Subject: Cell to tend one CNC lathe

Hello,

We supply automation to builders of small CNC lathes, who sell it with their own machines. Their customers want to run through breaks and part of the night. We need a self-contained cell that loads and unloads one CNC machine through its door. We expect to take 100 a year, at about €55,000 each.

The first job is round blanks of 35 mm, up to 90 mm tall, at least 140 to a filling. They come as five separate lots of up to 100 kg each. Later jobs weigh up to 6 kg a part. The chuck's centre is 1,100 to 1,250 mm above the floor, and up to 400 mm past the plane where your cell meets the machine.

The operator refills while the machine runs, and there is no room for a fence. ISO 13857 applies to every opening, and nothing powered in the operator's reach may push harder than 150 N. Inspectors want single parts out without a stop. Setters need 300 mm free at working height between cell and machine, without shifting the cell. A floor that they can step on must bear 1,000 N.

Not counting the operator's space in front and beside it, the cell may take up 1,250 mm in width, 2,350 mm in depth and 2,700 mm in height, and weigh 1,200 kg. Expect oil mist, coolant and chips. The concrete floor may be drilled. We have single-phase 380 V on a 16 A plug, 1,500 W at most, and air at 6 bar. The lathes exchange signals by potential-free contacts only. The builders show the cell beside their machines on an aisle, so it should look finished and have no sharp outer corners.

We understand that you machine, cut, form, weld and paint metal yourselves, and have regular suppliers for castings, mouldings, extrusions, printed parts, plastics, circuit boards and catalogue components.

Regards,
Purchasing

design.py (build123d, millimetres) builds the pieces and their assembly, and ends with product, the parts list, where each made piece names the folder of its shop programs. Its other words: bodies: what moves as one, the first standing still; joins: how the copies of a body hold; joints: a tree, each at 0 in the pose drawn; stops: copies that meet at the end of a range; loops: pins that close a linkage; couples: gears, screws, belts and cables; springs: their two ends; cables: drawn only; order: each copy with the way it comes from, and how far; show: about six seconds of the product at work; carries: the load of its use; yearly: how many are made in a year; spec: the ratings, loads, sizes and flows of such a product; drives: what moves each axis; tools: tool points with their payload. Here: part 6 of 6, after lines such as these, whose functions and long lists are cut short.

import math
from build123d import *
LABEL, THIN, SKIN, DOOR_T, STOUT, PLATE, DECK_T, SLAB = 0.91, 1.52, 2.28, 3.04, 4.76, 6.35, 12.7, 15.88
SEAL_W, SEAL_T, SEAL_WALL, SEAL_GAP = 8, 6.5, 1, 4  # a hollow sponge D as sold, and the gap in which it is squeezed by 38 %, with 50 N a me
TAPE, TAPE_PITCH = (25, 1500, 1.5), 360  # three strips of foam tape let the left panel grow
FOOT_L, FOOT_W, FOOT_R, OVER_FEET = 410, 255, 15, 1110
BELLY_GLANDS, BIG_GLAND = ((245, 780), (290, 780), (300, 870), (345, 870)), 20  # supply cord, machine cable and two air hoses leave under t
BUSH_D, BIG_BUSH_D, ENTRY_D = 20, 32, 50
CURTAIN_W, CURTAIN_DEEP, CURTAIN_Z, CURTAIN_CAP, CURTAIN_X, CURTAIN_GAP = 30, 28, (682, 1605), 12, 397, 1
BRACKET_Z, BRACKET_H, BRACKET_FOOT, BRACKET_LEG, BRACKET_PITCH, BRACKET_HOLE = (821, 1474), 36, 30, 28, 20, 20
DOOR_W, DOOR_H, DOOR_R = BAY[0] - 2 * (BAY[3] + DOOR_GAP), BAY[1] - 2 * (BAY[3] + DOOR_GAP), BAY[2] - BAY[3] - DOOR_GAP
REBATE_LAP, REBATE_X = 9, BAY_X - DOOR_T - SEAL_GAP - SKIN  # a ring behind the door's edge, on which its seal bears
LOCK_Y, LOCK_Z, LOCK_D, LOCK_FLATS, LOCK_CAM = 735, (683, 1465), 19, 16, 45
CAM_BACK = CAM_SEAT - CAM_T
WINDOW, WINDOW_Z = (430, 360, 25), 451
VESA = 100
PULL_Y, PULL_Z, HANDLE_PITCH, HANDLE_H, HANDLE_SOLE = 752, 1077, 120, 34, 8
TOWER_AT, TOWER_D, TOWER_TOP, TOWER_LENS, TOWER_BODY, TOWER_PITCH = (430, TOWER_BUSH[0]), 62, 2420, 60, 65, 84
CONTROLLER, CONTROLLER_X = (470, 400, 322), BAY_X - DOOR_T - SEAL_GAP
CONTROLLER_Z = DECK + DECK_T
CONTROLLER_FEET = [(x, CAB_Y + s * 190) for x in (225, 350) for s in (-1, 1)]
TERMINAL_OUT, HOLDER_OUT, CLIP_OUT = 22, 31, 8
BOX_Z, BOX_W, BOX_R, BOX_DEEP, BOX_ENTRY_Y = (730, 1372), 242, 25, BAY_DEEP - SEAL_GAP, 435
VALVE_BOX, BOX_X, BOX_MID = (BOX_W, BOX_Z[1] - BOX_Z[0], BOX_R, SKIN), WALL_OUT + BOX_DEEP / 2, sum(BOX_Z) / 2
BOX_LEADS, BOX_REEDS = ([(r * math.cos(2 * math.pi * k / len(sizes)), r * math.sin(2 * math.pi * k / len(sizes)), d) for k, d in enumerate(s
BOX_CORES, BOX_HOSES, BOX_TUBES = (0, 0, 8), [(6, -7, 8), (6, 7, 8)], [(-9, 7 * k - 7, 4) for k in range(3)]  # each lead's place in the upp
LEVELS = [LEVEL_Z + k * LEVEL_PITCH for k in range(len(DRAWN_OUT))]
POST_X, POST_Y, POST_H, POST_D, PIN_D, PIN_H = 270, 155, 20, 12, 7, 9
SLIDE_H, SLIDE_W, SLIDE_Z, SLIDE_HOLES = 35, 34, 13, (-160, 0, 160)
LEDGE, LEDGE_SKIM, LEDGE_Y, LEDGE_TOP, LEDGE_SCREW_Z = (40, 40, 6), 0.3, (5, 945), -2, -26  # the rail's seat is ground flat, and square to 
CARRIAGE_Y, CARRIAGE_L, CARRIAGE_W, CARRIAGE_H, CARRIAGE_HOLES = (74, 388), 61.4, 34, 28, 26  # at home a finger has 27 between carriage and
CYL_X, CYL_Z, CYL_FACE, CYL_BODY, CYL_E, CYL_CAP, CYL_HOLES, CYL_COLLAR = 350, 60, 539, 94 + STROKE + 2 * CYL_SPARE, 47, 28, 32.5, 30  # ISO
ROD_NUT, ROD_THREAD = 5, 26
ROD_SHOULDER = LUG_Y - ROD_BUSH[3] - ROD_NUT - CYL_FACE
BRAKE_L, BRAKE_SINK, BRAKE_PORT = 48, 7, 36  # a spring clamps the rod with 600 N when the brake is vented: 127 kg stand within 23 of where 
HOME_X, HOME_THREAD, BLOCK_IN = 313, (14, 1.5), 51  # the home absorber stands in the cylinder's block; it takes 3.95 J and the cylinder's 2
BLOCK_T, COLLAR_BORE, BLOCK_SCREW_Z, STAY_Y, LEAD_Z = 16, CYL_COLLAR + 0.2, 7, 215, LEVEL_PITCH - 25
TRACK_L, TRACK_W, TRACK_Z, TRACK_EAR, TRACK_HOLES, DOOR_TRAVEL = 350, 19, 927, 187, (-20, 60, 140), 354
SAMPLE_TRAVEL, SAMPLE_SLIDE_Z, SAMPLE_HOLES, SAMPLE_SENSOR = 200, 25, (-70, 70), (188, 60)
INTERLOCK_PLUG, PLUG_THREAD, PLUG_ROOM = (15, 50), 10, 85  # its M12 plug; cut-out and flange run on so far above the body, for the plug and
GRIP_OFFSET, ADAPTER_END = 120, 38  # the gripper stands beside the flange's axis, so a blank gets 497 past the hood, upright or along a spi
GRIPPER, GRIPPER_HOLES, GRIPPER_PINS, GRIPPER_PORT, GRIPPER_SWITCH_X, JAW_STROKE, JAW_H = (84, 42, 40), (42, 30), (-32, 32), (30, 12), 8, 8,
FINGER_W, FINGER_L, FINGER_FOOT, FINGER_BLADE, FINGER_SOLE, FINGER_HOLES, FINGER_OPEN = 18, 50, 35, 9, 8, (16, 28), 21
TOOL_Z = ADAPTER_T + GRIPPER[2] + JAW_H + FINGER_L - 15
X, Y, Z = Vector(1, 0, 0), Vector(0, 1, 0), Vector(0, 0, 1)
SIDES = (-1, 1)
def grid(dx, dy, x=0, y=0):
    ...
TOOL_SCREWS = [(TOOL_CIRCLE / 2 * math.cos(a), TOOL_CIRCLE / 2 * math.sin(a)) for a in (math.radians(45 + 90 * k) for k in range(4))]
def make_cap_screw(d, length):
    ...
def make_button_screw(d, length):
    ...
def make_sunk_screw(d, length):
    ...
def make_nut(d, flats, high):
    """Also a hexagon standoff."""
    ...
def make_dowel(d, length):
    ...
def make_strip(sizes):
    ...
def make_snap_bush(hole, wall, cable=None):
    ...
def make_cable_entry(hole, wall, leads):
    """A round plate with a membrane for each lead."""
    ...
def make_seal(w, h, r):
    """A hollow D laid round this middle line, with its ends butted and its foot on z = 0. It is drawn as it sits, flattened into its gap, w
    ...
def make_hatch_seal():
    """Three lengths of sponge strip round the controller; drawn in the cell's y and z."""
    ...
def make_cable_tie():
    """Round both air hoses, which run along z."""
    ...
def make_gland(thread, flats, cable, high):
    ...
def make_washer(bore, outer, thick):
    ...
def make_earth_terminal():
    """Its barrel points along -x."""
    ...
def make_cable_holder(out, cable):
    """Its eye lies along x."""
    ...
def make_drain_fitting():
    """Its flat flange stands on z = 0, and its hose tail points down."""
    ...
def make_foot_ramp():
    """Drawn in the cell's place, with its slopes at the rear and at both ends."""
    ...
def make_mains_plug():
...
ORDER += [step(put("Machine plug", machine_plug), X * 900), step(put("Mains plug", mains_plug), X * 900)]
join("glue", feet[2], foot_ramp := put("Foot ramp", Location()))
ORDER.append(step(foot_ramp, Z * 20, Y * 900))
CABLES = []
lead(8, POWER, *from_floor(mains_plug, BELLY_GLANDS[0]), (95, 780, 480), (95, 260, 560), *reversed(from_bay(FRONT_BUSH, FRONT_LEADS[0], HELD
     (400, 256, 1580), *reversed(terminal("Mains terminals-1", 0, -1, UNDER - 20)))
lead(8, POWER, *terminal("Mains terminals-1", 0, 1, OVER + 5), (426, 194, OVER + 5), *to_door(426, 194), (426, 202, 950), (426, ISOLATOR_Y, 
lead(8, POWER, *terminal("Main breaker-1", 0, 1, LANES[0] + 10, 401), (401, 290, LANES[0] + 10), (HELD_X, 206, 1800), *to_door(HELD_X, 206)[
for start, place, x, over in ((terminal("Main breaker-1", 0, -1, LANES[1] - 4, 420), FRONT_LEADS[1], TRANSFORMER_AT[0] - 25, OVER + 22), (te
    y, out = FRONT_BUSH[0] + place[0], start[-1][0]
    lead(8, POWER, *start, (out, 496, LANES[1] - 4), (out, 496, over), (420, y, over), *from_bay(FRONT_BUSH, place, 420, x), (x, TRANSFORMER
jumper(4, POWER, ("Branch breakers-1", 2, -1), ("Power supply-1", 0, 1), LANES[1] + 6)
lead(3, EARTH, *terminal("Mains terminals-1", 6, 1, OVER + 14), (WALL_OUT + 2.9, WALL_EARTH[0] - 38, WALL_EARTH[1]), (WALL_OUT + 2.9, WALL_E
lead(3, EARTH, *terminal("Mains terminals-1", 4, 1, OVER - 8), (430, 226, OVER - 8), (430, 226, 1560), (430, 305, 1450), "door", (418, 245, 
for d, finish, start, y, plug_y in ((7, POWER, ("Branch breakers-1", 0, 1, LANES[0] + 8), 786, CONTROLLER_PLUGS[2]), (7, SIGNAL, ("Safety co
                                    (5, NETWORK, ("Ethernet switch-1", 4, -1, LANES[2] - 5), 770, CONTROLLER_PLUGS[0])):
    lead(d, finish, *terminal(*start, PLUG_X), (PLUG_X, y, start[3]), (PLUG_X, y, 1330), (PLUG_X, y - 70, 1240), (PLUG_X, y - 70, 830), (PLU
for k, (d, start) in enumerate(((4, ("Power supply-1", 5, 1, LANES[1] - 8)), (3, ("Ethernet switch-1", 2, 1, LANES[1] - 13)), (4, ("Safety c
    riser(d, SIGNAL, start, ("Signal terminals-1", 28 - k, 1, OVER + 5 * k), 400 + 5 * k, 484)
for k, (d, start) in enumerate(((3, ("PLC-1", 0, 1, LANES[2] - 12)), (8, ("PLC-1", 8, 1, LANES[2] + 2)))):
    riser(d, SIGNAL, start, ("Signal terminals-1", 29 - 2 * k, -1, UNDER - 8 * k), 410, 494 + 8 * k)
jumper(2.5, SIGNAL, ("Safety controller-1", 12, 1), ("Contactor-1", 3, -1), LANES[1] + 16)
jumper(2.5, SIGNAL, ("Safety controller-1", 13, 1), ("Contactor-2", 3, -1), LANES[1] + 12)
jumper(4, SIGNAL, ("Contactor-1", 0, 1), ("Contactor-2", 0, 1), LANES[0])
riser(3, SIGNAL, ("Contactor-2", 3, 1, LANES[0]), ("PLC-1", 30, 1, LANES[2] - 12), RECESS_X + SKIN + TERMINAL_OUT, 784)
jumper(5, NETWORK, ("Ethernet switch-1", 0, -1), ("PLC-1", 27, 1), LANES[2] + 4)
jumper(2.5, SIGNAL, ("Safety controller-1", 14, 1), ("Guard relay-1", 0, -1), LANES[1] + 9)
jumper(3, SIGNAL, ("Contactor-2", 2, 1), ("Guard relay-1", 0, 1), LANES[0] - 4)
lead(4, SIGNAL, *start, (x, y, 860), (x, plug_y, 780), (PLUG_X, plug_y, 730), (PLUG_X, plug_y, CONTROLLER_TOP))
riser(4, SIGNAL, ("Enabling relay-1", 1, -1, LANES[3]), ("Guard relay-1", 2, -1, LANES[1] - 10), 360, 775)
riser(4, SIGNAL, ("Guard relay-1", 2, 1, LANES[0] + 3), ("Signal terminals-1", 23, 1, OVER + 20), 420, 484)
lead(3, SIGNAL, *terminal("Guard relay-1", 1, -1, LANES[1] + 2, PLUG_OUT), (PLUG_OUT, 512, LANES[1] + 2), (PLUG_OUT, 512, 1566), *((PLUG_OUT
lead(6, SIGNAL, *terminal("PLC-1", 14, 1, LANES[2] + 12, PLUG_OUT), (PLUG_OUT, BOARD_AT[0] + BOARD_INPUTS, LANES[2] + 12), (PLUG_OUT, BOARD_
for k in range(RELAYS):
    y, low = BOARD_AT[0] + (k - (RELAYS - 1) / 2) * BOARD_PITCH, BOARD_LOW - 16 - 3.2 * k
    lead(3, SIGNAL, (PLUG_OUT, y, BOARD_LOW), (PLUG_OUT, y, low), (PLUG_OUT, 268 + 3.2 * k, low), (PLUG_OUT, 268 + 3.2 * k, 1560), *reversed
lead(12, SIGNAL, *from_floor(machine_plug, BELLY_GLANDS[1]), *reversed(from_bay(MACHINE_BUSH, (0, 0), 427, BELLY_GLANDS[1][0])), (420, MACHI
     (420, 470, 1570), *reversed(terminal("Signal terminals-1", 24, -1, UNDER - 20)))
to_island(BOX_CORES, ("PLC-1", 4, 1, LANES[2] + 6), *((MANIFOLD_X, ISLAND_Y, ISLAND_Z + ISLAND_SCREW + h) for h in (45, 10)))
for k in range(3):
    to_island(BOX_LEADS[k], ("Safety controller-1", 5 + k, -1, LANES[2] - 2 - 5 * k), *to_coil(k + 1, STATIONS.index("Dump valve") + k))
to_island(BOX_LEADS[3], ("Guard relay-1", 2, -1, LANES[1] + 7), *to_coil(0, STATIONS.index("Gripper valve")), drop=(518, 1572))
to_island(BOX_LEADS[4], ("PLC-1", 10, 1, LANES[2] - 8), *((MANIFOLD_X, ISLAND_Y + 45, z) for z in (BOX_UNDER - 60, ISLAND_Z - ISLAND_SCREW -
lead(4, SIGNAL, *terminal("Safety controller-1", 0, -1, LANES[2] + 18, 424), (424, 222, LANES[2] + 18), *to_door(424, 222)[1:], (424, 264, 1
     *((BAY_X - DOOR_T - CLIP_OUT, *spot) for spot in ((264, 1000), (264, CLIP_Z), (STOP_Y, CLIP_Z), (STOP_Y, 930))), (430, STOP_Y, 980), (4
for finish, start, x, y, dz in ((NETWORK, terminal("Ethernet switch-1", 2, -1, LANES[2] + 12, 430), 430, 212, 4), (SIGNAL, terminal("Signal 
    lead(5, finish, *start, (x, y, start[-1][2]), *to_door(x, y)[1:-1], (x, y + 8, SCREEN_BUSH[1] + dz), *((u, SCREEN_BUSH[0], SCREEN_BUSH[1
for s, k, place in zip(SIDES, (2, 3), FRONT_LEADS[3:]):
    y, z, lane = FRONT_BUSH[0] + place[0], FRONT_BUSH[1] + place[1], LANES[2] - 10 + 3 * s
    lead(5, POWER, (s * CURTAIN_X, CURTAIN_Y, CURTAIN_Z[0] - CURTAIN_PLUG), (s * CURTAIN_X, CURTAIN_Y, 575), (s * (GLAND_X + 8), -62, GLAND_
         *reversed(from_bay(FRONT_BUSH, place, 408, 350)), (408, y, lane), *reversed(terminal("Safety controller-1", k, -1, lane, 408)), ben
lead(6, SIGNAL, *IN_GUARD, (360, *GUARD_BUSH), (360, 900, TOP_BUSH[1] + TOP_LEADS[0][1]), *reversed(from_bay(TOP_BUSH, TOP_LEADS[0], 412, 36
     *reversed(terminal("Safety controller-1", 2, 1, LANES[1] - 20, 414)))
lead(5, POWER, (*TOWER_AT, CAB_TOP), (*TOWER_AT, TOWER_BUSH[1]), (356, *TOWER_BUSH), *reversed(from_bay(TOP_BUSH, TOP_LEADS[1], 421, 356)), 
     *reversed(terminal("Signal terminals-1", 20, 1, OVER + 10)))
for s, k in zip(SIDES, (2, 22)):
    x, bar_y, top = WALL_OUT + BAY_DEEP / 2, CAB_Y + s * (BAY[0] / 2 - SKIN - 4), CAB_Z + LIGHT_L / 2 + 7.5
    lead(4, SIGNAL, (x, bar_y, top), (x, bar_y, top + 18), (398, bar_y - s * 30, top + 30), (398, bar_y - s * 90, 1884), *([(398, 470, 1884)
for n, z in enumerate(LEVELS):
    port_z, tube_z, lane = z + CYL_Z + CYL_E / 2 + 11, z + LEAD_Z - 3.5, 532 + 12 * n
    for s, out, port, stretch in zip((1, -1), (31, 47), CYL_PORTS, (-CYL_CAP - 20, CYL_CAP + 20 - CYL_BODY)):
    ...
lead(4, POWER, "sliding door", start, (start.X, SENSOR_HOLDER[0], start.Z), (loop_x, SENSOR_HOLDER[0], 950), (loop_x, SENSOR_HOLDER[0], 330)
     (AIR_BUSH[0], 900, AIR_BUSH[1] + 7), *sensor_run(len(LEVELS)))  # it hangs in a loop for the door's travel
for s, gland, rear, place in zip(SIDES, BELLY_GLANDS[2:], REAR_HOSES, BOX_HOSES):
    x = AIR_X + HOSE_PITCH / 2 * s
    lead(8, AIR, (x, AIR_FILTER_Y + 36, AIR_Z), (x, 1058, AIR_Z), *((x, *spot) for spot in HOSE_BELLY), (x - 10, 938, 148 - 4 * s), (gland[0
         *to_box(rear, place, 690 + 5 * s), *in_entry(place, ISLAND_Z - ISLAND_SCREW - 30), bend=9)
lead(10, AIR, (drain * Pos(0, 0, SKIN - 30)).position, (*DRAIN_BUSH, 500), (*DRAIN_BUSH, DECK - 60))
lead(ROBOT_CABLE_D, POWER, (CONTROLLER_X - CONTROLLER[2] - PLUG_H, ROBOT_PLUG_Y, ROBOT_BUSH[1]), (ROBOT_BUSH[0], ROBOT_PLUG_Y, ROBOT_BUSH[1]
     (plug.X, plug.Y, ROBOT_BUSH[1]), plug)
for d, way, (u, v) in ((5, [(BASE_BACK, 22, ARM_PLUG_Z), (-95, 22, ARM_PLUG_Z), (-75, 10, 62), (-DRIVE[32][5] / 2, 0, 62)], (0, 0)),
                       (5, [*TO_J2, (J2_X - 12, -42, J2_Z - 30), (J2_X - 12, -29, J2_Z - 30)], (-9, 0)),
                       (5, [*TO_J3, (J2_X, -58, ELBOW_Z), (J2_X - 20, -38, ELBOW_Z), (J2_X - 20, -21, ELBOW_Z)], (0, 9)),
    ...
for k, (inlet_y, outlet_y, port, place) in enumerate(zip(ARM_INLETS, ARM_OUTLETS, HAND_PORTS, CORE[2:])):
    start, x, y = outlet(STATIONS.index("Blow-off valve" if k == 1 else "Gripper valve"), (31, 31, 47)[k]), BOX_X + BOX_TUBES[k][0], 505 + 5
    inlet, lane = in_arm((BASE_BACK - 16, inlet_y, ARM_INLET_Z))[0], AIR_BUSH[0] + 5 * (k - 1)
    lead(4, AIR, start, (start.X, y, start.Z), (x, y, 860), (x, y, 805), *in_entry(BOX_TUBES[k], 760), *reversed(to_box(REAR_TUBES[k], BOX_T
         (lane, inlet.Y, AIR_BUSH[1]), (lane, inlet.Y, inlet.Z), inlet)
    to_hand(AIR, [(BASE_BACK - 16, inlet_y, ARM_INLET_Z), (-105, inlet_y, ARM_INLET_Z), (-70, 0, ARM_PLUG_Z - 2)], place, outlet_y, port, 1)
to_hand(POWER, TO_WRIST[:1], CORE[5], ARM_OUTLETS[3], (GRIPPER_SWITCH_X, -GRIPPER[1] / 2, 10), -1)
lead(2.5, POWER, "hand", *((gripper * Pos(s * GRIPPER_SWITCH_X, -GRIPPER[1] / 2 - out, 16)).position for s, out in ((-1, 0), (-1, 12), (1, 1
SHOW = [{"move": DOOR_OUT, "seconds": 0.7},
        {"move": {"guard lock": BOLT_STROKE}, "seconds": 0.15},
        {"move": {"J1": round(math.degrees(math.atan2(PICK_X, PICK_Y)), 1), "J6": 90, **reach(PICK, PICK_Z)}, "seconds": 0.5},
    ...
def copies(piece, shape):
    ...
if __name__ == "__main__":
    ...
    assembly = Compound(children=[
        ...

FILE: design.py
        *copies("Valve lead entry", make_cable_entry(ENTRY_D, SKIN, [BOX_CORES, *BOX_LEADS, *BOX_REEDS])),  # Valve lead entry
        *copies("Valve hose entry", make_cable_entry(ENTRY_D, SKIN, BOX_HOSES + BOX_TUBES)),  # Valve hose entry
        *copies("Door seal", make_seal(DOOR_W - REBATE_LAP, DOOR_H - REBATE_LAP, DOOR_R - REBATE_LAP / 2)),  # Door seal
        *copies("Window seal", make_seal(WINDOW[0] + 2 * SEAL_W, WINDOW[1] + 2 * SEAL_W, WINDOW[2] + SEAL_W)),  # Window seal
        *copies("Valve box seal", make_seal(VALVE_BOX[0] - SKIN, VALVE_BOX[1] - SKIN, BOX_R - SKIN / 2)),  # Valve box seal
        *copies("Hatch seal", make_hatch_seal()),  # Hatch seal
        *copies("Snap bush 20", make_snap_bush(BUSH_D, PLATE)),  # Snap bush 20
        *copies("Panel bush 32", make_snap_bush(BIG_BUSH_D, DOOR_T)),  # Panel bush 32
        *copies("Gland", make_gland(12, 15, 5.2, 22)),  # Gland
        *copies("Gland nut", make_nut(12, 17, 4)),  # Gland nut
        *copies("Belly gland", make_gland(BIG_GLAND, 24, 12.2, 28)),  # Belly gland
        *copies("Belly gland nut", make_nut(BIG_GLAND, 26, 5)),  # Belly gland nut
        *copies("Drain fitting", make_drain_fitting()),  # Drain fitting
        *copies("Drain nut", make_nut(12, 17, 4)),  # Drain nut
        *copies("Foot ramp", make_foot_ramp()),  # Foot ramp
        *copies("Mains plug", make_mains_plug()),  # Mains plug
        *copies("Machine plug", make_machine_plug()),  # Machine plug
        *copies("Earth terminal", make_earth_terminal()),  # Earth terminal
        *copies("Nut M5", make_nut(5, 8, 4.7)),  # Nut M5
        *copies("Nut M6", make_nut(6, 10, 5.2)),  # Nut M6
        *copies("Toothed lock washer", make_washer(5.3, 10, 0.6)),  # Toothed lock washer
        *copies("Foam tape", make_strip(TAPE)),  # Foam tape
        *copies("Cable holder", make_cable_holder(HOLDER_OUT, 8)),  # Cable holder
        *copies("Cable clip", make_cable_holder(CLIP_OUT, 4)),  # Cable clip
        *copies("Cable tie", make_cable_tie()),  # Cable tie
        *copies("Long bush 20", make_snap_bush(BUSH_D, PLATE + LEDGE[2])),  # Long bush 20
        *copies("Washer M5", make_washer(5.3, 10, 1)),  # Washer M5
        *copies("Dowel 8x20", make_dowel(8, 20)),  # Dowel 8x20
        *copies("Dowel 5x14", make_dowel(5, 14)),  # Dowel 5x14
        *copies("Dowel 3x8", make_dowel(3, 8)),  # Dowel 3x8
        *copies("Gripper body", make_gripper_body()),  # Gripper body
        *copies("Gripper jaw", make_gripper_jaw()),  # Gripper jaw
        *copies("Gripper pinion", make_gripper_pinion()),  # Gripper pinion
        *copies("Gripper switch", make_cylinder_switch()),  # Gripper switch
        *copies("Air nozzle", make_air_nozzle()),  # Air nozzle
        *copies("Arm base", make_arm_base()),  # Arm base
        *copies("Arm connector plate", make_arm_connector_plate()),  # Arm connector plate
        *copies("Arm turret", make_arm_turret()),  # Arm turret
        *copies("Upper arm", make_upper_arm()),  # Upper arm
        *copies("Upper arm cover", make_upper_arm_cover()),  # Upper arm cover
        *copies("Cheek bearing", make_support_bearing(50, 72, 12)),  # Cheek bearing
        *copies("Arm elbow", make_arm_elbow()),  # Arm elbow
        *copies("Forearm", make_forearm()),  # Forearm
        *copies("Forearm cover", make_forearm_cover()),  # Forearm cover
        *copies("Wrist bearing", make_support_bearing(20, 32, 7)),  # Wrist bearing
        *copies("Wrist pulley", make_wrist_pulley()),  # Wrist pulley
        *copies("Wrist belt", make_wrist_belt()),  # Wrist belt
        *copies("Arm wrist", make_arm_wrist()),  # Arm wrist
        *copies("Tool flange", make_tool_flange()),  # Tool flange
        *copies("Size 32 crossed rollers", make_drive_part(32, "crossed rollers")),  # Size 32 crossed rollers
        *copies("Size 32 bearing outer ring", make_drive_part(32, "bearing outer ring")),  # Size 32 bearing outer ring
        *copies("Size 32 lip seal", make_drive_part(32, "lip seal")),  # Size 32 lip seal
        *copies("Size 32 circular spline", make_drive_part(32, "circular spline")),  # Size 32 circular spline
        *copies("Size 32 output ring", make_drive_part(32, "output ring")),  # Size 32 output ring
        *copies("Size 32 flexspline", make_drive_part(32, "flexspline")),  # Size 32 flexspline
        *copies("Size 32 wave generator", make_drive_part(32, "wave generator")),  # Size 32 wave generator
        *copies("Size 32 motor case", make_drive_part(32, "motor case")),  # Size 32 motor case
        *copies("Size 32 ball bearing", make_drive_part(32, "ball bearing")),  # Size 32 ball bearing
        *copies("Size 32 motor stator", make_drive_part(32, "motor stator")),  # Size 32 motor stator
        *copies("Size 32 spring brake", make_drive_part(32, "spring brake")),  # Size 32 spring brake
        *copies("Size 32 encoder board", make_drive_part(32, "encoder board")),  # Size 32 encoder board
        *copies("Size 32 motor rotor", make_drive_part(32, "motor rotor")),  # Size 32 motor rotor
        *copies("Size 32 encoder disc", make_drive_part(32, "encoder disc")),  # Size 32 encoder disc
        *copies("Size 32 cable tube", make_drive_part(32, "cable tube")),  # Size 32 cable tube
        *copies("Size 25 crossed rollers", make_drive_part(25, "crossed rollers")),  # Size 25 crossed rollers
        *copies("Size 25 bearing outer ring", make_drive_part(25, "bearing outer ring")),  # Size 25 bearing outer ring
        *copies("Size 25 lip seal", make_drive_part(25, "lip seal")),  # Size 25 lip seal
        *copies("Size 25 circular spline", make_drive_part(25, "circular spline")),  # Size 25 circular spline
        *copies("Size 25 output ring", make_drive_part(25, "output ring")),  # Size 25 output ring
        *copies("Size 25 flexspline", make_drive_part(25, "flexspline")),  # Size 25 flexspline
        *copies("Size 25 wave generator", make_drive_part(25, "wave generator")),  # Size 25 wave generator
        *copies("Size 25 motor case", make_drive_part(25, "motor case")),  # Size 25 motor case
        *copies("Size 25 ball bearing", make_drive_part(25, "ball bearing")),  # Size 25 ball bearing
        *copies("Size 25 motor stator", make_drive_part(25, "motor stator")),  # Size 25 motor stator
        *copies("Size 25 spring brake", make_drive_part(25, "spring brake")),  # Size 25 spring brake
        *copies("Size 25 encoder board", make_drive_part(25, "encoder board")),  # Size 25 encoder board
        *copies("Size 25 motor rotor", make_drive_part(25, "motor rotor")),  # Size 25 motor rotor
        *copies("Size 25 encoder disc", make_drive_part(25, "encoder disc")),  # Size 25 encoder disc
        *copies("Size 17 crossed rollers", make_drive_part(17, "crossed rollers")),  # Size 17 crossed rollers
        *copies("Size 17 bearing outer ring", make_drive_part(17, "bearing outer ring")),  # Size 17 bearing outer ring
        *copies("Size 17 lip seal", make_drive_part(17, "lip seal")),  # Size 17 lip seal
        *copies("Size 17 circular spline", make_drive_part(17, "circular spline")),  # Size 17 circular spline
        *copies("Size 17 output ring", make_drive_part(17, "output ring")),  # Size 17 output ring
        *copies("Size 17 flexspline", make_drive_part(17, "flexspline")),  # Size 17 flexspline
        *copies("Size 17 wave generator", make_drive_part(17, "wave generator")),  # Size 17 wave generator
        *copies("Size 17 motor case", make_drive_part(17, "motor case")),  # Size 17 motor case
        *copies("Size 17 ball bearing", make_drive_part(17, "ball bearing")),  # Size 17 ball bearing
        *copies("Size 17 motor stator", make_drive_part(17, "motor stator")),  # Size 17 motor stator
        *copies("Size 17 spring brake", make_drive_part(17, "spring brake")),  # Size 17 spring brake
        *copies("Size 17 encoder board", make_drive_part(17, "encoder board")),  # Size 17 encoder board
        *copies("Size 17 motor rotor", make_drive_part(17, "motor rotor")),  # Size 17 motor rotor
        *copies("Size 17 encoder disc", make_drive_part(17, "encoder disc")),  # Size 17 encoder disc
        *copies("Size 17 input cover", make_drive_part(17, "input cover")),  # Size 17 input cover
        *copies("Size 17 input shaft", make_drive_part(17, "input shaft")),  # Size 17 input shaft
        *copies("Size 20 crossed rollers", make_drive_part(20, "crossed rollers")),  # Size 20 crossed rollers
        *copies("Size 20 bearing outer ring", make_drive_part(20, "bearing outer ring")),  # Size 20 bearing outer ring
        *copies("Size 20 lip seal", make_drive_part(20, "lip seal")),  # Size 20 lip seal
        *copies("Size 20 circular spline", make_drive_part(20, "circular spline")),  # Size 20 circular spline
        *copies("Size 20 output ring", make_drive_part(20, "output ring")),  # Size 20 output ring
        *copies("Size 20 flexspline", make_drive_part(20, "flexspline")),  # Size 20 flexspline
        *copies("Size 20 wave generator", make_drive_part(20, "wave generator")),  # Size 20 wave generator
        *copies("Size 20 motor case", make_drive_part(20, "motor case")),  # Size 20 motor case
        *copies("Size 20 ball bearing", make_drive_part(20, "ball bearing")),  # Size 20 ball bearing
        *copies("Size 20 motor stator", make_drive_part(20, "motor stator")),  # Size 20 motor stator
        *copies("Size 20 spring brake", make_drive_part(20, "spring brake")),  # Size 20 spring brake
        *copies("Size 20 encoder board", make_drive_part(20, "encoder board")),  # Size 20 encoder board
        *copies("Size 20 motor rotor", make_drive_part(20, "motor rotor")),  # Size 20 motor rotor
        *copies("Size 20 encoder disc", make_drive_part(20, "encoder disc")),  # Size 20 encoder disc
        *copies("Size 20 cable tube", make_drive_part(20, "cable tube")),  # Size 20 cable tube
        *copies("Button screw M4x10, thread lock", make_button_screw(4, 10)),  # Button screw M4x10, thread lock
        *copies("Button screw M5x8, thread lock", make_button_screw(5, 8)),  # Button screw M5x8, thread lock
        *copies("Button screw M5x10", make_button_screw(5, 10)),  # Button screw M5x10
        *copies("Button screw M5x10, thread lock", make_button_screw(5, 10)),  # Button screw M5x10, thread lock
        *copies("Button screw M5x12, thread lock", make_button_screw(5, 12)),  # Button screw M5x12, thread lock
        *copies("Button screw M5x20, thread lock", make_button_screw(5, 20)),  # Button screw M5x20, thread lock
        *copies("Button screw M6x8, thread lock", make_button_screw(6, 8)),  # Button screw M6x8, thread lock
        *copies("Button screw M6x10, black, thread lock", make_button_screw(6, 10)),  # Button screw M6x10, black, thread lock
        *copies("Button screw M6x12, thread lock", make_button_screw(6, 12)),  # Button screw M6x12, thread lock
        *copies("Button screw M6x30, thread lock", make_button_screw(6, 30)),  # Button screw M6x30, thread lock
        *copies("Button screw M8x16, thread lock", make_button_screw(8, 16)),  # Button screw M8x16, thread lock
        *copies("Cap screw M3x6, thread lock", make_cap_screw(3, 6)),  # Cap screw M3x6, thread lock
        *copies("Cap screw M4x8, thread lock", make_cap_screw(4, 8)),  # Cap screw M4x8, thread lock
        *copies("Cap screw M4x10, thread lock", make_cap_screw(4, 10)),  # Cap screw M4x10, thread lock
        *copies("Cap screw M4x16, thread lock", make_cap_screw(4, 16)),  # Cap screw M4x16, thread lock
        *copies("Cap screw M4x20, thread lock", make_cap_screw(4, 20)),  # Cap screw M4x20, thread lock
        *copies("Cap screw M5x12, thread lock", make_cap_screw(5, 12)),  # Cap screw M5x12, thread lock
        *copies("Cap screw M5x16, thread lock", make_cap_screw(5, 16)),  # Cap screw M5x16, thread lock
        *copies("Cap screw M5x30, thread lock", make_cap_screw(5, 30)),  # Cap screw M5x30, thread lock
        *copies("Cap screw M6x10, thread lock", make_cap_screw(6, 10)),  # Cap screw M6x10, thread lock
        *copies("Cap screw M6x12, thread lock", make_cap_screw(6, 12)),  # Cap screw M6x12, thread lock
        *copies("Cap screw M6x16, thread lock", make_cap_screw(6, 16)),  # Cap screw M6x16, thread lock
        *copies("Cap screw M6x20, thread lock", make_cap_screw(6, 20)),  # Cap screw M6x20, thread lock
        *copies("Cap screw M6x70, thread lock", make_cap_screw(6, 70)),  # Cap screw M6x70, thread lock
        *copies("Cap screw M8x16, thread lock", make_cap_screw(8, 16)),  # Cap screw M8x16, thread lock
        *copies("Cap screw M8x22, thread lock", make_cap_screw(8, 22)),  # Cap screw M8x22, thread lock
        *copies("Cap screw M10x30, thread lock", make_cap_screw(10, 30)),  # Cap screw M10x30, thread lock
        *copies("Cap screw M12x30, thread lock", make_cap_screw(12, 30)),  # Cap screw M12x30, thread lock
        *copies("Sunk screw M5x12, thread lock", make_sunk_screw(5, 12)),  # Sunk screw M5x12, thread lock
        *copies("Sunk screw M5x16, thread lock", make_sunk_screw(5, 16)),  # Sunk screw M5x16, thread lock
    ])

STEEL, STRONG_STEEL, SHEET, STAINLESS, ALUMINIUM = "mild steel S235", "structural steel S355", "steel DC01", "stainless steel 304", "aluminium 6061-T6"
MAGNETIC_STAINLESS = "stainless steel 430"
DARK, WALL_PAINT, WHITE, BLACK, ARM_YELLOW, ZINC = "#39424a paint", "#1d2227 paint", "#ecebe5 paint", "#2a2d31 paint", "#f2d410 paint", "zinc steel"
BLACK_PLASTIC, GREY_PLASTIC, WHITE_PLASTIC, YELLOW, RED = "#1c1d1f plastic", "#8d9296 plastic", "#e4e4e0 plastic", "#e9b90c plastic", "#b81d27 plastic"
ROBOT_ARM = "six-axis arm LR Mate 200iD/7L, 7 kg, 911 mm, with strain wave reducers and AC servo motors with brakes and absolute encoders"
ROBOT_CONTROLLER = "robot controller R-30iB Mate, 230 V 1200 W, with six-axis servo amplifier, breaker, emergency stop and a two-channel safe output for its pendant's enabling switch"
RAIL_SET = "profile rail 15, 910 long, with two carriages, 11.4 kN each"
DRAWER_SLIDE = "telescopic rail 35 x 34 x 400, full extension, 150 kg a pair, with polyurethane buffers of 95 Shore A in its run-out stops"
DOOR_SLIDE = "telescopic rail 35 x 19 x 350, full extension, with a detent at each end, 100 kg a pair"
SAMPLE_SLIDE = "telescopic rail 35 x 19 x 200, full extension, 60 kg a pair"
INDUCTIVE = "inductive sensor M12 x 1, 4 mm, PNP, 24 V, with lock nut"
CYLINDER = "profile air cylinder 32 x 505, cushioned, its rod 40 longer for a brake, magnetic piston with two reed switches, 137 N at 0.17 MPa"
PARALLEL_GRIPPER = "parallel gripper with an air cylinder of bore 36, jaws on rack and pinion, 8 mm a jaw, 275 N a jaw at 0.6 MPa, with a closing spring of 160 N and two jaw switches"
HINGE = "surface hinge 50 x 50, die-cast, black"
LOCK = "quarter-turn cam lock 19, steel cam 45 x 22 x 5 with a lead-in ramp of 4, for a square key"
SCREEN = "touch PC 15.6 inch in a tilted console, 24 V 30 W, VESA 100"
ISOLATOR = "main isolator 25 A 400 V, 3 poles, red and yellow, for a 22 mm hole"
STOP_BUTTON = "emergency stop button for a 22 mm hole, with a 60 mm yellow legend, 40 mm head, 2 NC"
CURTAIN = "safety light curtain, type 4, 900 mm, 14 mm resolution, 15 ms, 24 V 4 W"
TOWER = "signal tower 62 mm on a folding foot, three LED tiers, 24 V 4 W"
AIR_SET = "air service unit G1/4: shut-off valve, filter regulator and gauge, 1 MPa"
VALVE_ISLAND = ("valve island in two pressure zones, IP65, coils 24 V 1.5 W. Drawers: two monitored dump valves in series with soft start, then a 3/2 spring-return brake valve at 0.6 MPa, and a regulator sealed at 0.17 MPa "
                "with relief valve and pressure switch ahead of five 5/3 valves, spring centred with both ports under pressure. Hand, with a coil supply of its own: a 3/2 normally closed spring-return valve for the blow-off, "
                "and behind a check valve only the gripper's 5/2 valve with two coils")
GUARD_LOCK = "guard locking switch, coded, two channels with lock monitoring, bistable solenoid 24 V 10 W, bolt 10 x 14, holds 2000 N, with key release and escape release, M12 connector behind a long flange"
SPONGE = "self-adhesive soft EPDM sponge strip"
HOLLOW_SPONGE = f"self-adhesive hollow D profile of soft EPDM sponge, {SEAL_W} x {SEAL_T} when free, wall {SEAL_WALL}, closing force 50 N/m at most"
GLAND = "black cable gland M12 x 1.5 with lock nut, for 3.5 to 7 mm"
BELLY_GLAND = "black cable gland M20 x 1.5 with strain relief and lock nut, for 7 to 13 mm"
DRAIN = "bulkhead drain M12 x 1.5 with seal, lock nut and 8 mm hose tail"
CURTAIN_NUTS = [z - sum(CURTAIN_Z) / 2 + s * BRACKET_PITCH / 2 for z in BRACKET_Z for s in SIDES]
COARSE = {3: 0.5, 4: 0.7, 5: 0.8, 6: 1, 8: 1.25, 10: 1.5, 12: 1.75}
STANDARD = {"Cap": "ISO4762", "Button": "ISO7380", "Sunk": "ISO10642"}
DRIVE_LOOK = {"lip seal": ("rubber NBR", "black rubber", 1.2), "motor case": ("aluminium", "black paint", 2.7), "motor stator": ("steel and copper", "copper", 6), "spring brake": ("steel", "blackened steel", 5),
              "encoder board": ("FR4", "green plastic", 2.5), "encoder disc": ("glass", "chrome", 2.5), "input cover": ("aluminium", "aluminium", 2.7), "wave generator": ("steel", "ground steel", 4),
              "cable tube": ("acetal", WHITE_PLASTIC, 1.4)}  # material, finish, g/cm3


def made(folder, material, finish):
    return {"folder": folder, "material": material, "finish": finish}


def bought(name, material, finish, grams, *threads):
    return {"bought": name, "material": material, "finish": finish, "grams": grams, **({"threads": sum(threads, [])} if threads else {})}


def tapped(d, spots, run, z=0, pitch=None):
    return [{"male": False, "d": d, "pitch": pitch or COARSE[d], "from": list(start), "to": list(start + run)} for start in (Vector(*spot) + Z * z for spot in spots)]


def male(d, pitch, start, end):
    return [{"male": True, "d": d, "pitch": pitch, "from": [0, 0, start], "to": [0, 0, end]}]


def drive_part(name):
    """A part of an arm joint, with the mass of its turned section."""
    _, size, part = name.split(" ", 2)
    material, finish, density = DRIVE_LOOK.get(part, ("steel", "ground steel", 7.8))
    section = drive_profiles(int(size))[part]
    volume = abs(sum((r0 + r1) * (r0 * z1 - r1 * z0) for (r0, z0), (r1, z1) in zip(section, section[1:] + section[:1]))) * math.pi / 3
    return bought(ROBOT_ARM, material, finish, round(volume * density / 1000, 1))


product = {
    "name": "CNC machine tending cell with five drawers and a six-axis robot arm",
    "yearly": 100,
    "pieces": {
        "Foot": made("foot", STEEL, DARK),
        "Rear foot": made("rear_foot", STEEL, DARK),
        "Base tube": made("base_tube", STEEL, DARK),
        "Rear base tube": made("rear_base_tube", STEEL, DARK),
        "Long tube": made("long_tube", STEEL, DARK),
        "Cross tube": made("cross_tube", STEEL, DARK),
        "Hood bearer": made("hood_bearer", STEEL, DARK),
        "Left wall": made("left_wall", STEEL, WALL_PAINT),
        "Right wall": made("right_wall", STEEL, WALL_PAINT),
        "Valve box band": made("valve_box_band", SHEET, WALL_PAINT),
        "Deck plate": made("deck_plate", STEEL, DARK),
        "Front belly": made("front_belly", SHEET, DARK),
        "Rear belly": made("rear_belly", SHEET, DARK),
        "Drip pan": made("drip_pan", SHEET, DARK),
        "Electrical box": made("electrical_box", SHEET, WALL_PAINT),
        "Pedestal pad": made("pedestal_pad", STEEL, DARK),
        "Left rim face": made("left_rim_face", SHEET, DARK),
        "Right rim face": made("right_rim_face", SHEET, DARK),
        "Rim outer band": made("rim_outer_band", SHEET, DARK),
        "Rim tower band": made("rim_tower_band", SHEET, DARK),
        "Rim inner band": made("rim_inner_band", SHEET, DARK),
        "Roof shell": made("roof_shell", SHEET, DARK),
        "Front skirt": made("front_skirt", SHEET, DARK),
        "Guard tab": made("guard_tab", STEEL, DARK),
        "Left panel": made("left_panel", "acrylic", "#14171c plastic"),
        "Floor pan": made("floor_pan", SHEET, DARK),
        "Partition": made("partition", SHEET, WALL_PAINT),
        "Service panel": made("service_panel", SHEET, DARK),
        "Service cover": made("service_cover", SHEET, DARK),
        "Rating plate": made("rating_plate", STAINLESS, "stainless steel"),
        "Lug": made("lug", STEEL, WHITE),
        "Wall lug": made("lug", STEEL, WALL_PAINT),
        "Surround face": made("surround_face", SHEET, WHITE),
        "Surround outer band": made("surround_outer_band", SHEET, WHITE),
        "Surround inner band": made("surround_inner_band", SHEET, WHITE),
        "Curtain bracket": made("curtain_bracket", SHEET, ZINC),
        "Door surround face": made("door_surround_face", SHEET, WHITE),
        "Door surround band": made("door_surround_band", SHEET, WHITE),
        "Door rebate": made("door_rebate", SHEET, WHITE),
        "Control door": made("control_door", SHEET, BLACK),
        "Door hinge band": made("door_hinge_band", SHEET, BLACK),
        "Door lock band": made("door_lock_band", SHEET, BLACK),
        "Door stiffener": made("door_stiffener", STEEL, BLACK),
        "Stay rail": made("stay_rail", STEEL, WHITE),
        "Stay link": made("stay_link", STEEL, ZINC),
        "Stay lug": made("stay_lug", STEEL, BLACK),
        "Pendant hook": made("pendant_hook", STRONG_STEEL, BLACK),
        "Name plate": made("name_plate", STAINLESS, "stainless steel"),
        "Electrical plate": made("electrical_plate", "galvanised steel DX51D", ZINC),
        "Machine relay board": made("machine_relay_board", "FR4", "green plastic"),
        "Left ledge": made("left_ledge", STEEL, WALL_PAINT),
        "Right ledge": made("right_ledge", STEEL, WALL_PAINT),
        "Left end plate": made("left_end_plate", STEEL, WALL_PAINT),
        "Right end plate": made("right_end_plate", STEEL, WALL_PAINT),
        "Carrier": made("carrier", STEEL, DARK),
        "Carrier lug": made("carrier_lug", STEEL, DARK),
        "Slide shim": made("slide_shim", STAINLESS, "stainless steel"),
        "Tray": made("tray", SHEET, WHITE),
        "Tray latch": made("tray_latch", STRONG_STEEL, ZINC),
        "Latch spring": made("latch_spring", STAINLESS, "stainless steel"),
        "Latch bush": made("latch_bush", "stainless steel 303", "stainless steel"),
        "Inlay": made("inlay", SHEET, "#45474a paint"),
        "Inlay pin": made("inlay_pin", "stainless steel 303", "stainless steel"),
        "Cylinder block": made("cylinder_block", ALUMINIUM, "anodised aluminium"),
        "Guard face": made("guard_face", SHEET, WHITE),
        "Guard back": made("guard_back", SHEET, WHITE),
        "Guard outer band": made("guard_outer_band", SHEET, WHITE),
        "Guard inner band": made("guard_inner_band", SHEET, WHITE),
        "Guard pane": made("guard_pane", "PC", "clear"),
        "Pane bush": made("pane_bush", "stainless steel 303", "stainless steel"),
        "Sliding door face": made("sliding_door_face", SHEET, DARK),

        "Sliding door outer band": made("sliding_door_outer_band", SHEET, DARK),
        "Sliding door inner band": made("sliding_door_inner_band", SHEET, DARK),
        "Sliding door cap": made("sliding_door_cap", SHEET, DARK),
        "Sliding door infill": made("sliding_door_infill", SHEET, WHITE),
        "Sample sleeve": made("sample_sleeve", SHEET, WHITE),
        "Sample roof": made("sample_roof", SHEET, WHITE),
        "Sample drawer": made("sample_drawer", MAGNETIC_STAINLESS, "stainless steel"),
        "Sample divider": made("sample_divider", MAGNETIC_STAINLESS, "stainless steel"),
        "Sample front": made("sample_front", SHEET, BLACK),
        "Tunnel roof": made("tunnel_roof", SHEET, WHITE),
        "Tunnel valance": made("tunnel_valance", SHEET, WHITE),
        "Tunnel floor": made("tunnel_floor", STEEL, WHITE),
        "Tread plate": made("tread_plate", STEEL, WHITE),
        "Tunnel side": made("tunnel_side", SHEET, WHITE),
        "Guard post": made("guard_post", STEEL, WHITE),
        "Tunnel pane": made("tunnel_pane", "PC", "clear"),
        "Hood link": made("hood_link", STEEL, WHITE),
        "Hood roof": made("hood_roof", SHEET, WHITE),
        "Hood floor": made("hood_floor", SHEET, WHITE),
        "Hood cheek": made("hood_cheek", SHEET, WHITE),
        "Hood pane": made("hood_pane", "PC", "clear"),
        "Pedestal foot": made("pedestal_foot", STEEL, DARK),
        "Pedestal column": made("pedestal_column", STEEL, DARK),
        "Pedestal rib": made("pedestal_rib", STEEL, DARK),
        "Pedestal rear rib": made("pedestal_rear_rib", STEEL, DARK),
        "Pedestal top": made("pedestal_top", STEEL, DARK),
        "Gripper adapter": made("gripper_adapter", ALUMINIUM, "anodised aluminium"),
        "Gripper finger": made("gripper_finger", "steel C45", "blackened steel"),
        "Door edge bar": made("door_edge_bar", STEEL, BLACK),
        "Door rib": made("door_rib", STEEL, BLACK),
        "Head pane": made("head_pane", "PC", "clear"),
        "Sill pane": made("sill_pane", "PC", "clear"),
        "Pane ledge": made("pane_ledge", ALUMINIUM, BLACK),
        "Tray rib": made("tray_rib", STEEL, WHITE),
        "Profile rail": bought(RAIL_SET, "bearing steel", "ground steel", 1320),
        "Rail carriage": bought(RAIL_SET, "bearing steel", "blackened steel", 180, tapped(4, grid(CARRIAGE_HOLES, CARRIAGE_HOLES), -Z * 6, CARRIAGE_H)),
        "Drawer slide bar": bought(DRAWER_SLIDE, "steel", ZINC, 620, tapped(6, [(u, 0) for u in SLIDE_HOLES], Z * 12)),
        "Drawer slide beam": bought(DRAWER_SLIDE, "steel", ZINC, 1400),
        "Drawer slide buffer": bought(DRAWER_SLIDE, "TPE", BLACK_PLASTIC, 1.1),
        "Door slide fixed bar": bought(DOOR_SLIDE, "steel", ZINC, 410),
        "Door slide moving bar": bought(DOOR_SLIDE, "steel", ZINC, 360, tapped(6, [(-u, 0) for u in TRACK_HOLES], Z * 7)),
        "Door slide beam": bought(DOOR_SLIDE, "steel", ZINC, 820),
        "Sample slide bar": bought(SAMPLE_SLIDE, "steel", ZINC, 205, tapped(6, [(u, 0) for u in SAMPLE_HOLES], Z * 7)),
        "Sample slide beam": bought(SAMPLE_SLIDE, "steel", ZINC, 450),
        "Cylinder body": bought(CYLINDER, "aluminium", "anodised aluminium", 1400, tapped(6, grid(CYL_HOLES, CYL_HOLES), -Z * 16), tapped(9.73, [(0, CYL_E / 2, z) for z in CYL_PORTS], -Y * 9, pitch=0.907),
                                tapped(4, [(1.5 - CYL_E / 2, 0, STAY_Y - CYL_FACE)], X * 5)),
        "Piston rod": bought(CYLINDER, "chromed steel C45", "chrome", 600, male(10, 1.25, ROD_SHOULDER, ROD_SHOULDER + ROD_THREAD)),
        "Cylinder switch": bought(CYLINDER, "PA6", BLACK_PLASTIC, 1.5),
        "Flow control": bought("one-way flow control elbow G1/8, 6 mm push-in", "brass", "nickel", 22, male(9.73, 0.907, 0, -6)),
        "Rod brake": bought("rod brake for a 12 mm rod, ISO 15552 bore 32, spring applied, for stops from motion, 600 N, opens at 0.4 MPa, with manual release", "aluminium", "anodised aluminium", 330,
                            tapped(9.73, [(0, CYL_E / 2, BRAKE_PORT)], -Y * 9, pitch=0.907)),
        "Quick exhaust": bought("quick exhaust elbow G1/8 with silencer, 4 mm push-in", "brass", "nickel", 24, male(9.73, 0.907, 0, -6)),
        "Home absorber": bought("shock absorber M14 x 1.5 with stop collar and lock nut, 20 mm stroke, 30 J, for up to 150 kg", "steel", "blackened steel", 95, male(*HOME_THREAD, 0, -50)),
        "Rod nut": {"bought": "ISO4035 M10x1.25"},
        "Rod sleeve": bought("flanged spacer sleeve 13 x 10.2 x 8.2, steel", "steel", ZINC, 8),
        "Float sleeve": bought("flanged spacer sleeve 6.5 x 4.3 x 4.9, steel", "steel", ZINC, 1.5),
        "Shock absorber": bought("shock absorber M12 x 1 with stop collar and lock nut, 10 mm stroke, 20 J", "steel", "blackened steel", 55, male(12, 1, 0, -24)),
        "Tray sensor": bought(INDUCTIVE, "brass", "nickel", 30, male(12, 1, 0, -24)),
        "Sample sensor": bought(INDUCTIVE, "brass", "nickel", 30, male(12, 1, 0, -19)),
        "Pot magnet": bought("ferrite pot magnet 20 x 8 with M5 stud, 30 N", "steel", ZINC, 16, male(5, 0.8, 0, -8)),
        "Spacer": bought("spacer sleeve 10 x 4.3 x 10, steel", "steel", ZINC, 5),
        "Inlay standoff": bought("spacer post M5 x 20, tapped through, nickel-plated brass", "brass", "nickel", 6, tapped(5, [(0, 0)], Z * POST_H)),
        "Bridge handle": bought("bridge handle for two M6 screws, 120 apart", "PA6", BLACK_PLASTIC, 50),
        "Bow handle": bought("bow handle, 120 between two M6 inserts", "PA6", BLACK_PLASTIC, 55, tapped(6, [(s * HANDLE_PITCH / 2, 0) for s in SIDES], Z * 12)),
        "Flush pull": bought("snap-in flush pull for a 36 x 110 cut-out", "PA6", BLACK_PLASTIC, 28),
        "Hinge frame leaf": bought(HINGE, "zinc", "black paint", 55),
        "Hinge door leaf": bought(HINGE, "zinc", "black paint", 50),
        "Lock barrel": bought(LOCK, "zinc", "chrome", 25, male(LOCK_D, 1, 0, -10)),
        "Lock plug": bought(LOCK, "zinc", "chrome", 10, tapped(5, [(0, 0)], Z * 8, CAM_BACK + 1)),
        "Lock cam": bought(LOCK, "steel", ZINC, 36),
        "Lock nut": bought(LOCK, "steel", ZINC, 5, tapped(LOCK_D, [(0, 0)], Z * 4, pitch=1)),
        "Touch PC": bought(SCREEN, "aluminium", "#24282d paint", 3900, tapped(4, grid(VESA, VESA), Z * 8)),
        "Touch glass": bought(SCREEN, "glass", "#10201c plastic", 460),
        "Isolator plate": bought(ISOLATOR, "PA6", YELLOW, 45, male(22, 1.5, 0, -14)),
        "Isolator knob": bought(ISOLATOR, "PA6", RED, 35),
        "Isolator contacts": bought(ISOLATOR, "PA6", GREY_PLASTIC, 140, tapped(22, [(0, 0)], -Z * (14 - DOOR_T), -DOOR_T, 1.5)),
        "Emergency stop collar": bought(STOP_BUTTON, "PA6", YELLOW, 20, male(22, 1.5, 0, -14)),
        "Emergency stop head": bought(STOP_BUTTON, "PA6", RED, 14),
        "Emergency stop contacts": bought(STOP_BUTTON, "PA6", GREY_PLASTIC, 32, tapped(22, [(0, 0)], -Z * (14 - DOOR_T), -DOOR_T, 1.5)),
        "Light bar": bought("LED light bar, blue, 24 V 12 W, 1430 long, self-adhesive", "acrylic", "#16163f plastic", 380),
        "Guard lock": bought(GUARD_LOCK, "zinc", "black paint", 540, [{"male": True, "d": 12, "pitch": 1, "from": list(INTERLOCK_SOCKET), "to": list(INTERLOCK_SOCKET + Y * PLUG_THREAD)}]),
        "Guard lock plug": bought("cable plug M12 A, 8 poles, straight, moulded on its 6 mm lead, 30 V 2 A", "PA6", BLACK_PLASTIC, 14, tapped(12, [(0, 0)], Z * PLUG_THREAD, pitch=1)),
        "Guard lock bolt": bought(GUARD_LOCK, STAINLESS, "stainless steel", 22),
        "Door strike": bought("coded strike plate 26 x 70 with a 13 mm eye, for a 10 mm bolt", "zinc", "black paint", 75),
        "Light curtain emitter": bought(CURTAIN, "aluminium", "#f5bf00 paint", 900, tapped(4, [(CURTAIN_W / 2, 0, z) for z in CURTAIN_NUTS], X * -8)),
        "Light curtain receiver": bought(CURTAIN, "aluminium", "#f5bf00 paint", 900, tapped(4, [(-CURTAIN_W / 2, 0, z) for z in CURTAIN_NUTS], X * 8)),
        "Light curtain window": bought(CURTAIN, "PC", "#1e1512 plastic", 70),
        "Curtain plug nut": bought(CURTAIN, "brass", "nickel", 7),
        "Tower foot": bought(TOWER, "ABS", BLACK_PLASTIC, 180),
        "Tower lens, amber": bought(TOWER, "PC", "#f0a500 plastic", 70),
        "Tower lens, green": bought(TOWER, "PC", "#009c86 plastic", 70),
        "Tower lens, red": bought(TOWER, "PC", "#d81a38 plastic", 70),
        "Air unit": bought(AIR_SET, "aluminium", "#c4c6c9 paint", 520),
        "Air unit bracket": bought(AIR_SET, "aluminium", DARK, 100),
        "Air valve knob": bought(AIR_SET, "acetal", RED, 20),
        "Filter bowl": bought(AIR_SET, "PC", "clear", 30),
        "Gauge case": bought(AIR_SET, "ABS", BLACK_PLASTIC, 50),
        "Gauge dial": bought(AIR_SET, "aluminium", "white paint", 5),
        "Controller case": bought(ROBOT_CONTROLLER, "steel", "#bdbfb6 paint", 26000, tapped(8, [(y, CONTROLLER_Z, x - CONTROLLER_X) for x, y in CONTROLLER_FEET], Y * 11)),
        "Controller fan": bought(ROBOT_CONTROLLER, "PA6", BLACK_PLASTIC, 350),
        "Fan guard": bought(ROBOT_CONTROLLER, "steel", "chrome", 60),
        "Operator panel": bought(ROBOT_CONTROLLER, "steel", BLACK, 250),
        "Start button": bought(ROBOT_CONTROLLER, "PC", "#3fae74 plastic", 15),
        "Controller stop collar": bought(ROBOT_CONTROLLER, "PA6", "#dde02a plastic", 15),
        "Controller stop head": bought(ROBOT_CONTROLLER, "PA6", RED, 14),
        "Breaker handle": bought(ROBOT_CONTROLLER, "PA6", BLACK_PLASTIC, 400),
        "Port cap": bought(ROBOT_CONTROLLER, "ABS", BLACK_PLASTIC, 15),
        "Controller lock": bought(ROBOT_CONTROLLER, "zinc", "chrome", 14),
        "Servo amplifier": bought(ROBOT_CONTROLLER, "aluminium", "aluminium", 11500),
        "Main board": bought(ROBOT_CONTROLLER, "FR4", "green plastic", 900),
        "Transformer": bought("control transformer 380 V to 230 V, 1600 VA", "steel", "#6b5a45 paint", 18000),
        "DIN rail": bought("DIN rail 35 x 7.5, 250 long", "steel", ZINC, 85),
        "Main breaker": bought("circuit breaker, 2 poles, D10, 400 V, with rail clip", "PC", WHITE_PLASTIC, 230),
        "Branch breakers": bought("circuit breaker, 3 x 1 pole, C6, C2, C2, 230 V, with rail clip", "PC", WHITE_PLASTIC, 350),
        "Contactor": bought("safety contactor with force-guided contacts, 3 NO and 1 NC, 6 A, coil 24 V with suppressor, with rail clip", "PC", GREY_PLASTIC, 300),
        "Guard relay": bought("safety relay, two channels, force-guided contacts, 4 NO and 1 NC, 6 A, coil 24 V with suppressor, with rail clip", "PC", YELLOW, 150),
        "Enabling relay": bought("safety relay, two channels, self-monitoring, automatic start, force-guided contacts, 2 NO, 6 A, coil 24 V with suppressor, with rail clip", "PC", YELLOW, 110),
        "Power supply": bought("DIN rail power supply 230 V to 24 V, 150 W, 6.25 A, with rail clip", "PC", GREY_PLASTIC, 680),
        "Mains terminals": bought("covered terminal blocks 2.5 mm2 with earth terminals, 8 ways, with rail clip", "PC", "#7c9a3c plastic", 90),
        "PLC": bought("PLC with Ethernet, 32 inputs and 32 short-circuit-proof PNP outputs of 0.5 A, 24 V 12 W, with rail clip", "PC", "#4a5560 plastic", 850),
        "Safety controller": bought("safety controller, 8 two-channel inputs, 8 two-channel outputs and monitored reset, 24 V 8 W, with rail clip", "PC", YELLOW, 520),
        "Ethernet switch": bought("Ethernet switch, 5 ports, 24 V 3 W, with rail clip", "PC", GREY_PLASTIC, 150),
        "Signal terminals": bought("two-level terminal blocks 1.5 mm2, 30 ways, fused on the 24 V outlets, with rail clip", "PC", GREY_PLASTIC, 260),
        "Valve manifold": bought(VALVE_ISLAND, "aluminium", "anodised aluminium", 1150),
        "Solenoid valve": bought(VALVE_ISLAND, "aluminium", GREY_PLASTIC, 130),
        "Gripper valve": bought(VALVE_ISLAND, "aluminium", GREY_PLASTIC, 130),
        "Blow-off valve": bought(VALVE_ISLAND, "aluminium", GREY_PLASTIC, 110),
        "Brake valve": bought(VALVE_ISLAND, "aluminium", YELLOW, 130),
        "Dump valve": bought(VALVE_ISLAND, "aluminium", YELLOW, 150),
        "Drawer regulator": bought(VALVE_ISLAND, "aluminium", BLACK_PLASTIC, 140),
        "Pressure switch": bought(VALVE_ISLAND, "PA6", BLACK_PLASTIC, 30),
        "Board post": {"bought": "STANDOFF M3x10"},
        "Clinch nut M4": {"bought": "CLINCH M4"},
        "Clinch nut M5": {"bought": "CLINCH M5"},
        "Clinch nut M6": {"bought": "CLINCH M6"},
        "Washer M6": {"bought": "ISO7089 M6"},
        "Black washer M6": bought("large washer 6.4 x 18 x 1.6, ISO 7093, black", "steel", "blackened steel", 2.8),
        "Washer M10": {"bought": "ISO7089 M10"},
        "Glide strip": bought("self-adhesive hard felt glide strip 20 x 3", "felt", GREY_PLASTIC, 9),
        "Bearer strip": bought("self-adhesive hard felt glide strip 20 x 3, 660 long", "felt", GREY_PLASTIC, 15),
        "Split cable entry": bought("split cable entry for a 50 mm hole and a 14 mm cable", "PA6", BLACK_PLASTIC, 10),
        "Top cable entry": bought("membrane cable entry for a 20 mm hole, IP65, 2 ways", "PA6", BLACK_PLASTIC, 3),
        "Front cable entry": bought("membrane cable entry for a 32 mm hole, IP65, 5 ways", "PA6", BLACK_PLASTIC, 6),
        "Rear cable entry": bought("membrane cable entry for a 50 mm hole, IP65, 11 ways", "PA6", BLACK_PLASTIC, 16),
        "Machine cable entry": bought("membrane cable entry for a 32 mm hole, IP65, 1 way", "PA6", BLACK_PLASTIC, 6),
        "Valve lead entry": bought("membrane cable entry for a 50 mm hole, IP65, 16 ways", "PA6", BLACK_PLASTIC, 8),
        "Valve hose entry": bought("membrane cable entry for a 50 mm hole, IP65, 5 ways", "PA6", BLACK_PLASTIC, 8),
        "Door seal": bought(f"{HOLLOW_SPONGE}, 4.4 m", "foam", "black rubber", 29),
        "Window seal": bought(f"{HOLLOW_SPONGE}, 1.6 m", "foam", "black rubber", 10),
        "Valve box seal": bought(f"{HOLLOW_SPONGE}, 1.7 m", "foam", "black rubber", 11),
        "Hatch seal": bought(f"{SPONGE} 30 x 8, 1.4 m", "foam", "black rubber", 42),
        "Snap bush 20": bought("cable bush for a 20 mm hole, nylon", "PA6", BLACK_PLASTIC, 1),
        "Panel bush 32": bought("cable bush for a 32 mm hole, nylon, short", "PA6", BLACK_PLASTIC, 1.5),
        "Gland": bought(GLAND, "PA6", BLACK_PLASTIC, 4, male(12, 1.5, 0, -8)),
        "Gland nut": bought(GLAND, "PA6", BLACK_PLASTIC, 0.7, tapped(12, [(0, 0)], Z * 4, pitch=1.5)),
        "Belly gland": bought(BELLY_GLAND, "PA6", BLACK_PLASTIC, 12, male(BIG_GLAND, 1.5, 0, -8)),
        "Belly gland nut": bought(BELLY_GLAND, "PA6", BLACK_PLASTIC, 1.6, tapped(BIG_GLAND, [(0, 0)], Z * 5, pitch=1.5)),
        "Drain fitting": bought(DRAIN, "brass", "nickel", 13, male(12, 1.5, 0, -10)),
        "Drain nut": bought(DRAIN, "brass", "nickel", 4.5, tapped(12, [(0, 0)], Z * 4, pitch=1.5)),
        "Foot ramp": bought("rubber threshold ramp 45 high and 610 wide, bevelled on three sides, cut out below for the foot and its anchors, self-adhesive", "rubber NBR", "black rubber", 2700),
        "Mains plug": bought("mains plug IEC 60309, 16 A 400 V, two poles and earth", "PA6", RED, 140),
        "Machine plug": bought("multi-pole plug, 32 poles, size 16B, for the machine interface", "aluminium", "#8d9296 paint", 330),
        "Earth terminal": bought("insulated ring terminal M5 for an earth wire of 2.5 mm2", "copper", "tin", 1.5),
        "Nut M5": {"bought": "ISO4032 M5"},
        "Nut M6": {"bought": "ISO4032 M6"},
        "Toothed lock washer": bought("toothed lock washer for M5, serrated outside", "spring steel", ZINC, 0.25),
        "Foam tape": bought("double-sided acrylic foam tape 25 x 1.5", "foam", "#44474a plastic", 35),
        "Cable holder": bought("self-adhesive cable clamp on a post, for 8 mm", "PA6", WHITE_PLASTIC, 4),
        "Cable clip": bought("self-adhesive cable clip, for 4 mm", "PA6", WHITE_PLASTIC, 2.5),
        "Cable tie": bought("cable tie 3.6 x 100, nylon", "PA6", WHITE_PLASTIC, 0.3),
        "Long bush 20": bought("cable bush for a 20 mm hole, nylon, long", "PA6", BLACK_PLASTIC, 1.5),
        "Washer M5": {"bought": "ISO7089 M5"},
        "Dowel 8x20": {"bought": "ISO2338 8x20"},
        "Dowel 5x14": {"bought": "ISO2338 5x14"},
        "Dowel 3x8": {"bought": "ISO2338 3x8"},
        "Gripper body": bought(PARALLEL_GRIPPER, "aluminium", "#b9b48a paint", 410),
        "Gripper jaw": bought(PARALLEL_GRIPPER, "steel", "blackened steel", 70, tapped(5, [(FINGER_OPEN + x, 0) for x in FINGER_HOLES], -Z * 9, GRIPPER[2] + JAW_H)),
        "Gripper pinion": bought(PARALLEL_GRIPPER, "steel", "ground steel", 3.5),
        "Gripper switch": bought(PARALLEL_GRIPPER, "PA6", BLACK_PLASTIC, 1.5),
        "Air nozzle": bought("blow-off nozzle M5 with spout, 4 mm push-in", "brass", "nickel", 18, male(5, 0.8, 0, -6)),
        "Arm base": bought(ROBOT_ARM, "aluminium", BLACK, 3400),
        "Arm connector plate": bought(ROBOT_ARM, "aluminium", BLACK, 250),
        "Arm turret": bought(ROBOT_ARM, "aluminium", ARM_YELLOW, 2700),
        "Upper arm": bought(ROBOT_ARM, "aluminium", ARM_YELLOW, 3300),
        "Upper arm cover": bought(ROBOT_ARM, "aluminium", ARM_YELLOW, 600),
        "Cheek bearing": bought(ROBOT_ARM, "bearing steel", "ground steel", 130),
        "Arm elbow": bought(ROBOT_ARM, "aluminium", ARM_YELLOW, 1400),
        "Forearm": bought(ROBOT_ARM, "aluminium", ARM_YELLOW, 1200),
        "Forearm cover": bought(ROBOT_ARM, "aluminium", ARM_YELLOW, 120),
        "Wrist bearing": bought(ROBOT_ARM, "bearing steel", "ground steel", 18),
        "Wrist pulley": bought(ROBOT_ARM, "aluminium", "aluminium", 7),
        "Wrist belt": bought(ROBOT_ARM, "rubber", "black rubber", 6),
        "Arm wrist": bought(ROBOT_ARM, "aluminium", ARM_YELLOW, 260),
        "Tool flange": bought(ROBOT_ARM, "steel", "ground steel", 110, tapped(5, TOOL_SCREWS, -Z * 8)),

        **{name: drive_part(name) for name in PLACES if name.startswith("Size ")},
        **{name: {"bought": f"{STANDARD[name.split()[0]]} {name.split()[2].rstrip(',')}", "finish": "blackened steel" if "black" in name else ZINC} for name in PLACES if " screw M" in name},
    },
    "bodies": BODIES,
    "joins": JOINS,
    "joints": JOINTS,
    "stops": STOPS,
    "loops": LOOPS,
    "couples": COUPLES,
    "springs": SPRINGS,
    "drives": DRIVES,
    "tools": [{"on": "Gripper body-1", "at": list((TOOL * Pos(GRIP_OFFSET, 0, TOOL_Z)).position), "payload_kg": 6}],  # the arm's 7 kg, less this hand
    # 380 V, 16 A plug -> cord -> covered terminals -> isolator -> D10 breaker -> 1600 VA transformer -> 230 V, 7 A, one pole earthed -> branch breakers, one of them spare.
    # Earth: cord -> earth terminals -> wall, door, transformer, controller and 24 V supply, past no switch.
    # 230 V, C6 -> robot controller, which stays on at every stop; its six-axis amplifier feeds motors, brakes and encoders J1 to J6 by the robot cable and the arm's harness, and it reads the two jaw switches the same way.
    # 230 V, C2 -> 24 V, 6.25 A -> fused signal terminals -> PLC, safety controller, Ethernet switch, touch PC, tower and light bars.
    # Two channels each -> safety controller: the door's stop button, the controller's and its pendant's, the machine's (by the machine cable), the guard lock and the light curtain. The reset is on the touch screen.
    # Any stop button -> the controller's external stop input (it brakes the arm, then cuts the drives), the brake valve, both dump valves, the guard relay, and both contactors, which open the machine's stop circuit.
    # Guard lock: the safety controller draws its bolt only once the arm's controller reports standstill and the drawers are braked; without power the bolt stays where it is.
    # Bolt drawn -> the controller's fence input, the brake valve, the dump valves and the guard relay. The arm then runs only in T1, by the mode switch and the pendant's enabling switch.
    # Guard relay, on only with the door bolted and no stop: two contacts -> signal terminals -> machine cable, as the machine's guard circuit; 24 V from the contactors -> a third -> the relay board's only supply,
    # and -> a fourth -> the coils of gripper and blow-off. Without them the gripper's valve keeps its side and the blow-off shuts.
    # In T1: the pendant's enabling switch, held in its middle position -> the controller's two-channel safe output -> a cable of its own -> enabling relay. The pendant comes with the controller
    # Enabling relay, its contacts across the guard relay's fourth alone: 24 V from the contactors -> the hand's coils, with the bolt drawn. The relay board and the drawers stay off.
    # The pendant's hand keys -> controller -> Ethernet -> PLC, which in T1 drives a coil only while its key is held: the setter grips and releases at the jaws. Letting go, squeezing through or any stop cuts the coils.
    # Light curtain -> the brake valve, the dump valves, and the controller's safe zone: the arm goes on working at the machine while the operator reaches in.
    # Each drawer's brake then vents at its own quick exhaust: 60 ms to clamp and 56 to stand, 22 mm in all, of which under 1 is left when a hand reaches the first pockets.
    # On reset the drawer valves stand centred, so the soft start fills both chambers of each cylinder; the brakes open only after that.
    # The dump valves' spool sensors and the NC contacts of contactors and guard relay go back to the safety controller.
    # PLC outputs -> one multi-core lead -> five drawer valves, gripper and blow-off. The hand's air passes the dump valves by; the gripper alone lies behind the check valve, which with its spring keeps the grip.
    # PLC outputs -> relay board -> potential-free contacts -> signal terminals -> machine cable: door open, door shut, chuck open, chuck shut, cycle start, M-code acknowledge.
    # Ten reed switches, five tray sensors, the sample drawer's sensor and the machine's answers (door, chuck, M-code, alarm) -> signal terminals -> PLC inputs; the pressure switch -> PLC.
    "cables": CABLES,
    "order": ORDER,
    "show": SHOW,
    "carries": [{"on": [f"Tray-{n}"], "newtons": 1000} for n in range(1, len(LEVELS) + 1)] + [{"on": [name], "newtons": 1000} for name in ("Tread plate-1", "Tunnel floor-1")],
    "spec": {"grams": 1000000, "size": [OVER_FEET, None, TOWER_TOP], "volts": 380, "watts": 1500},
}
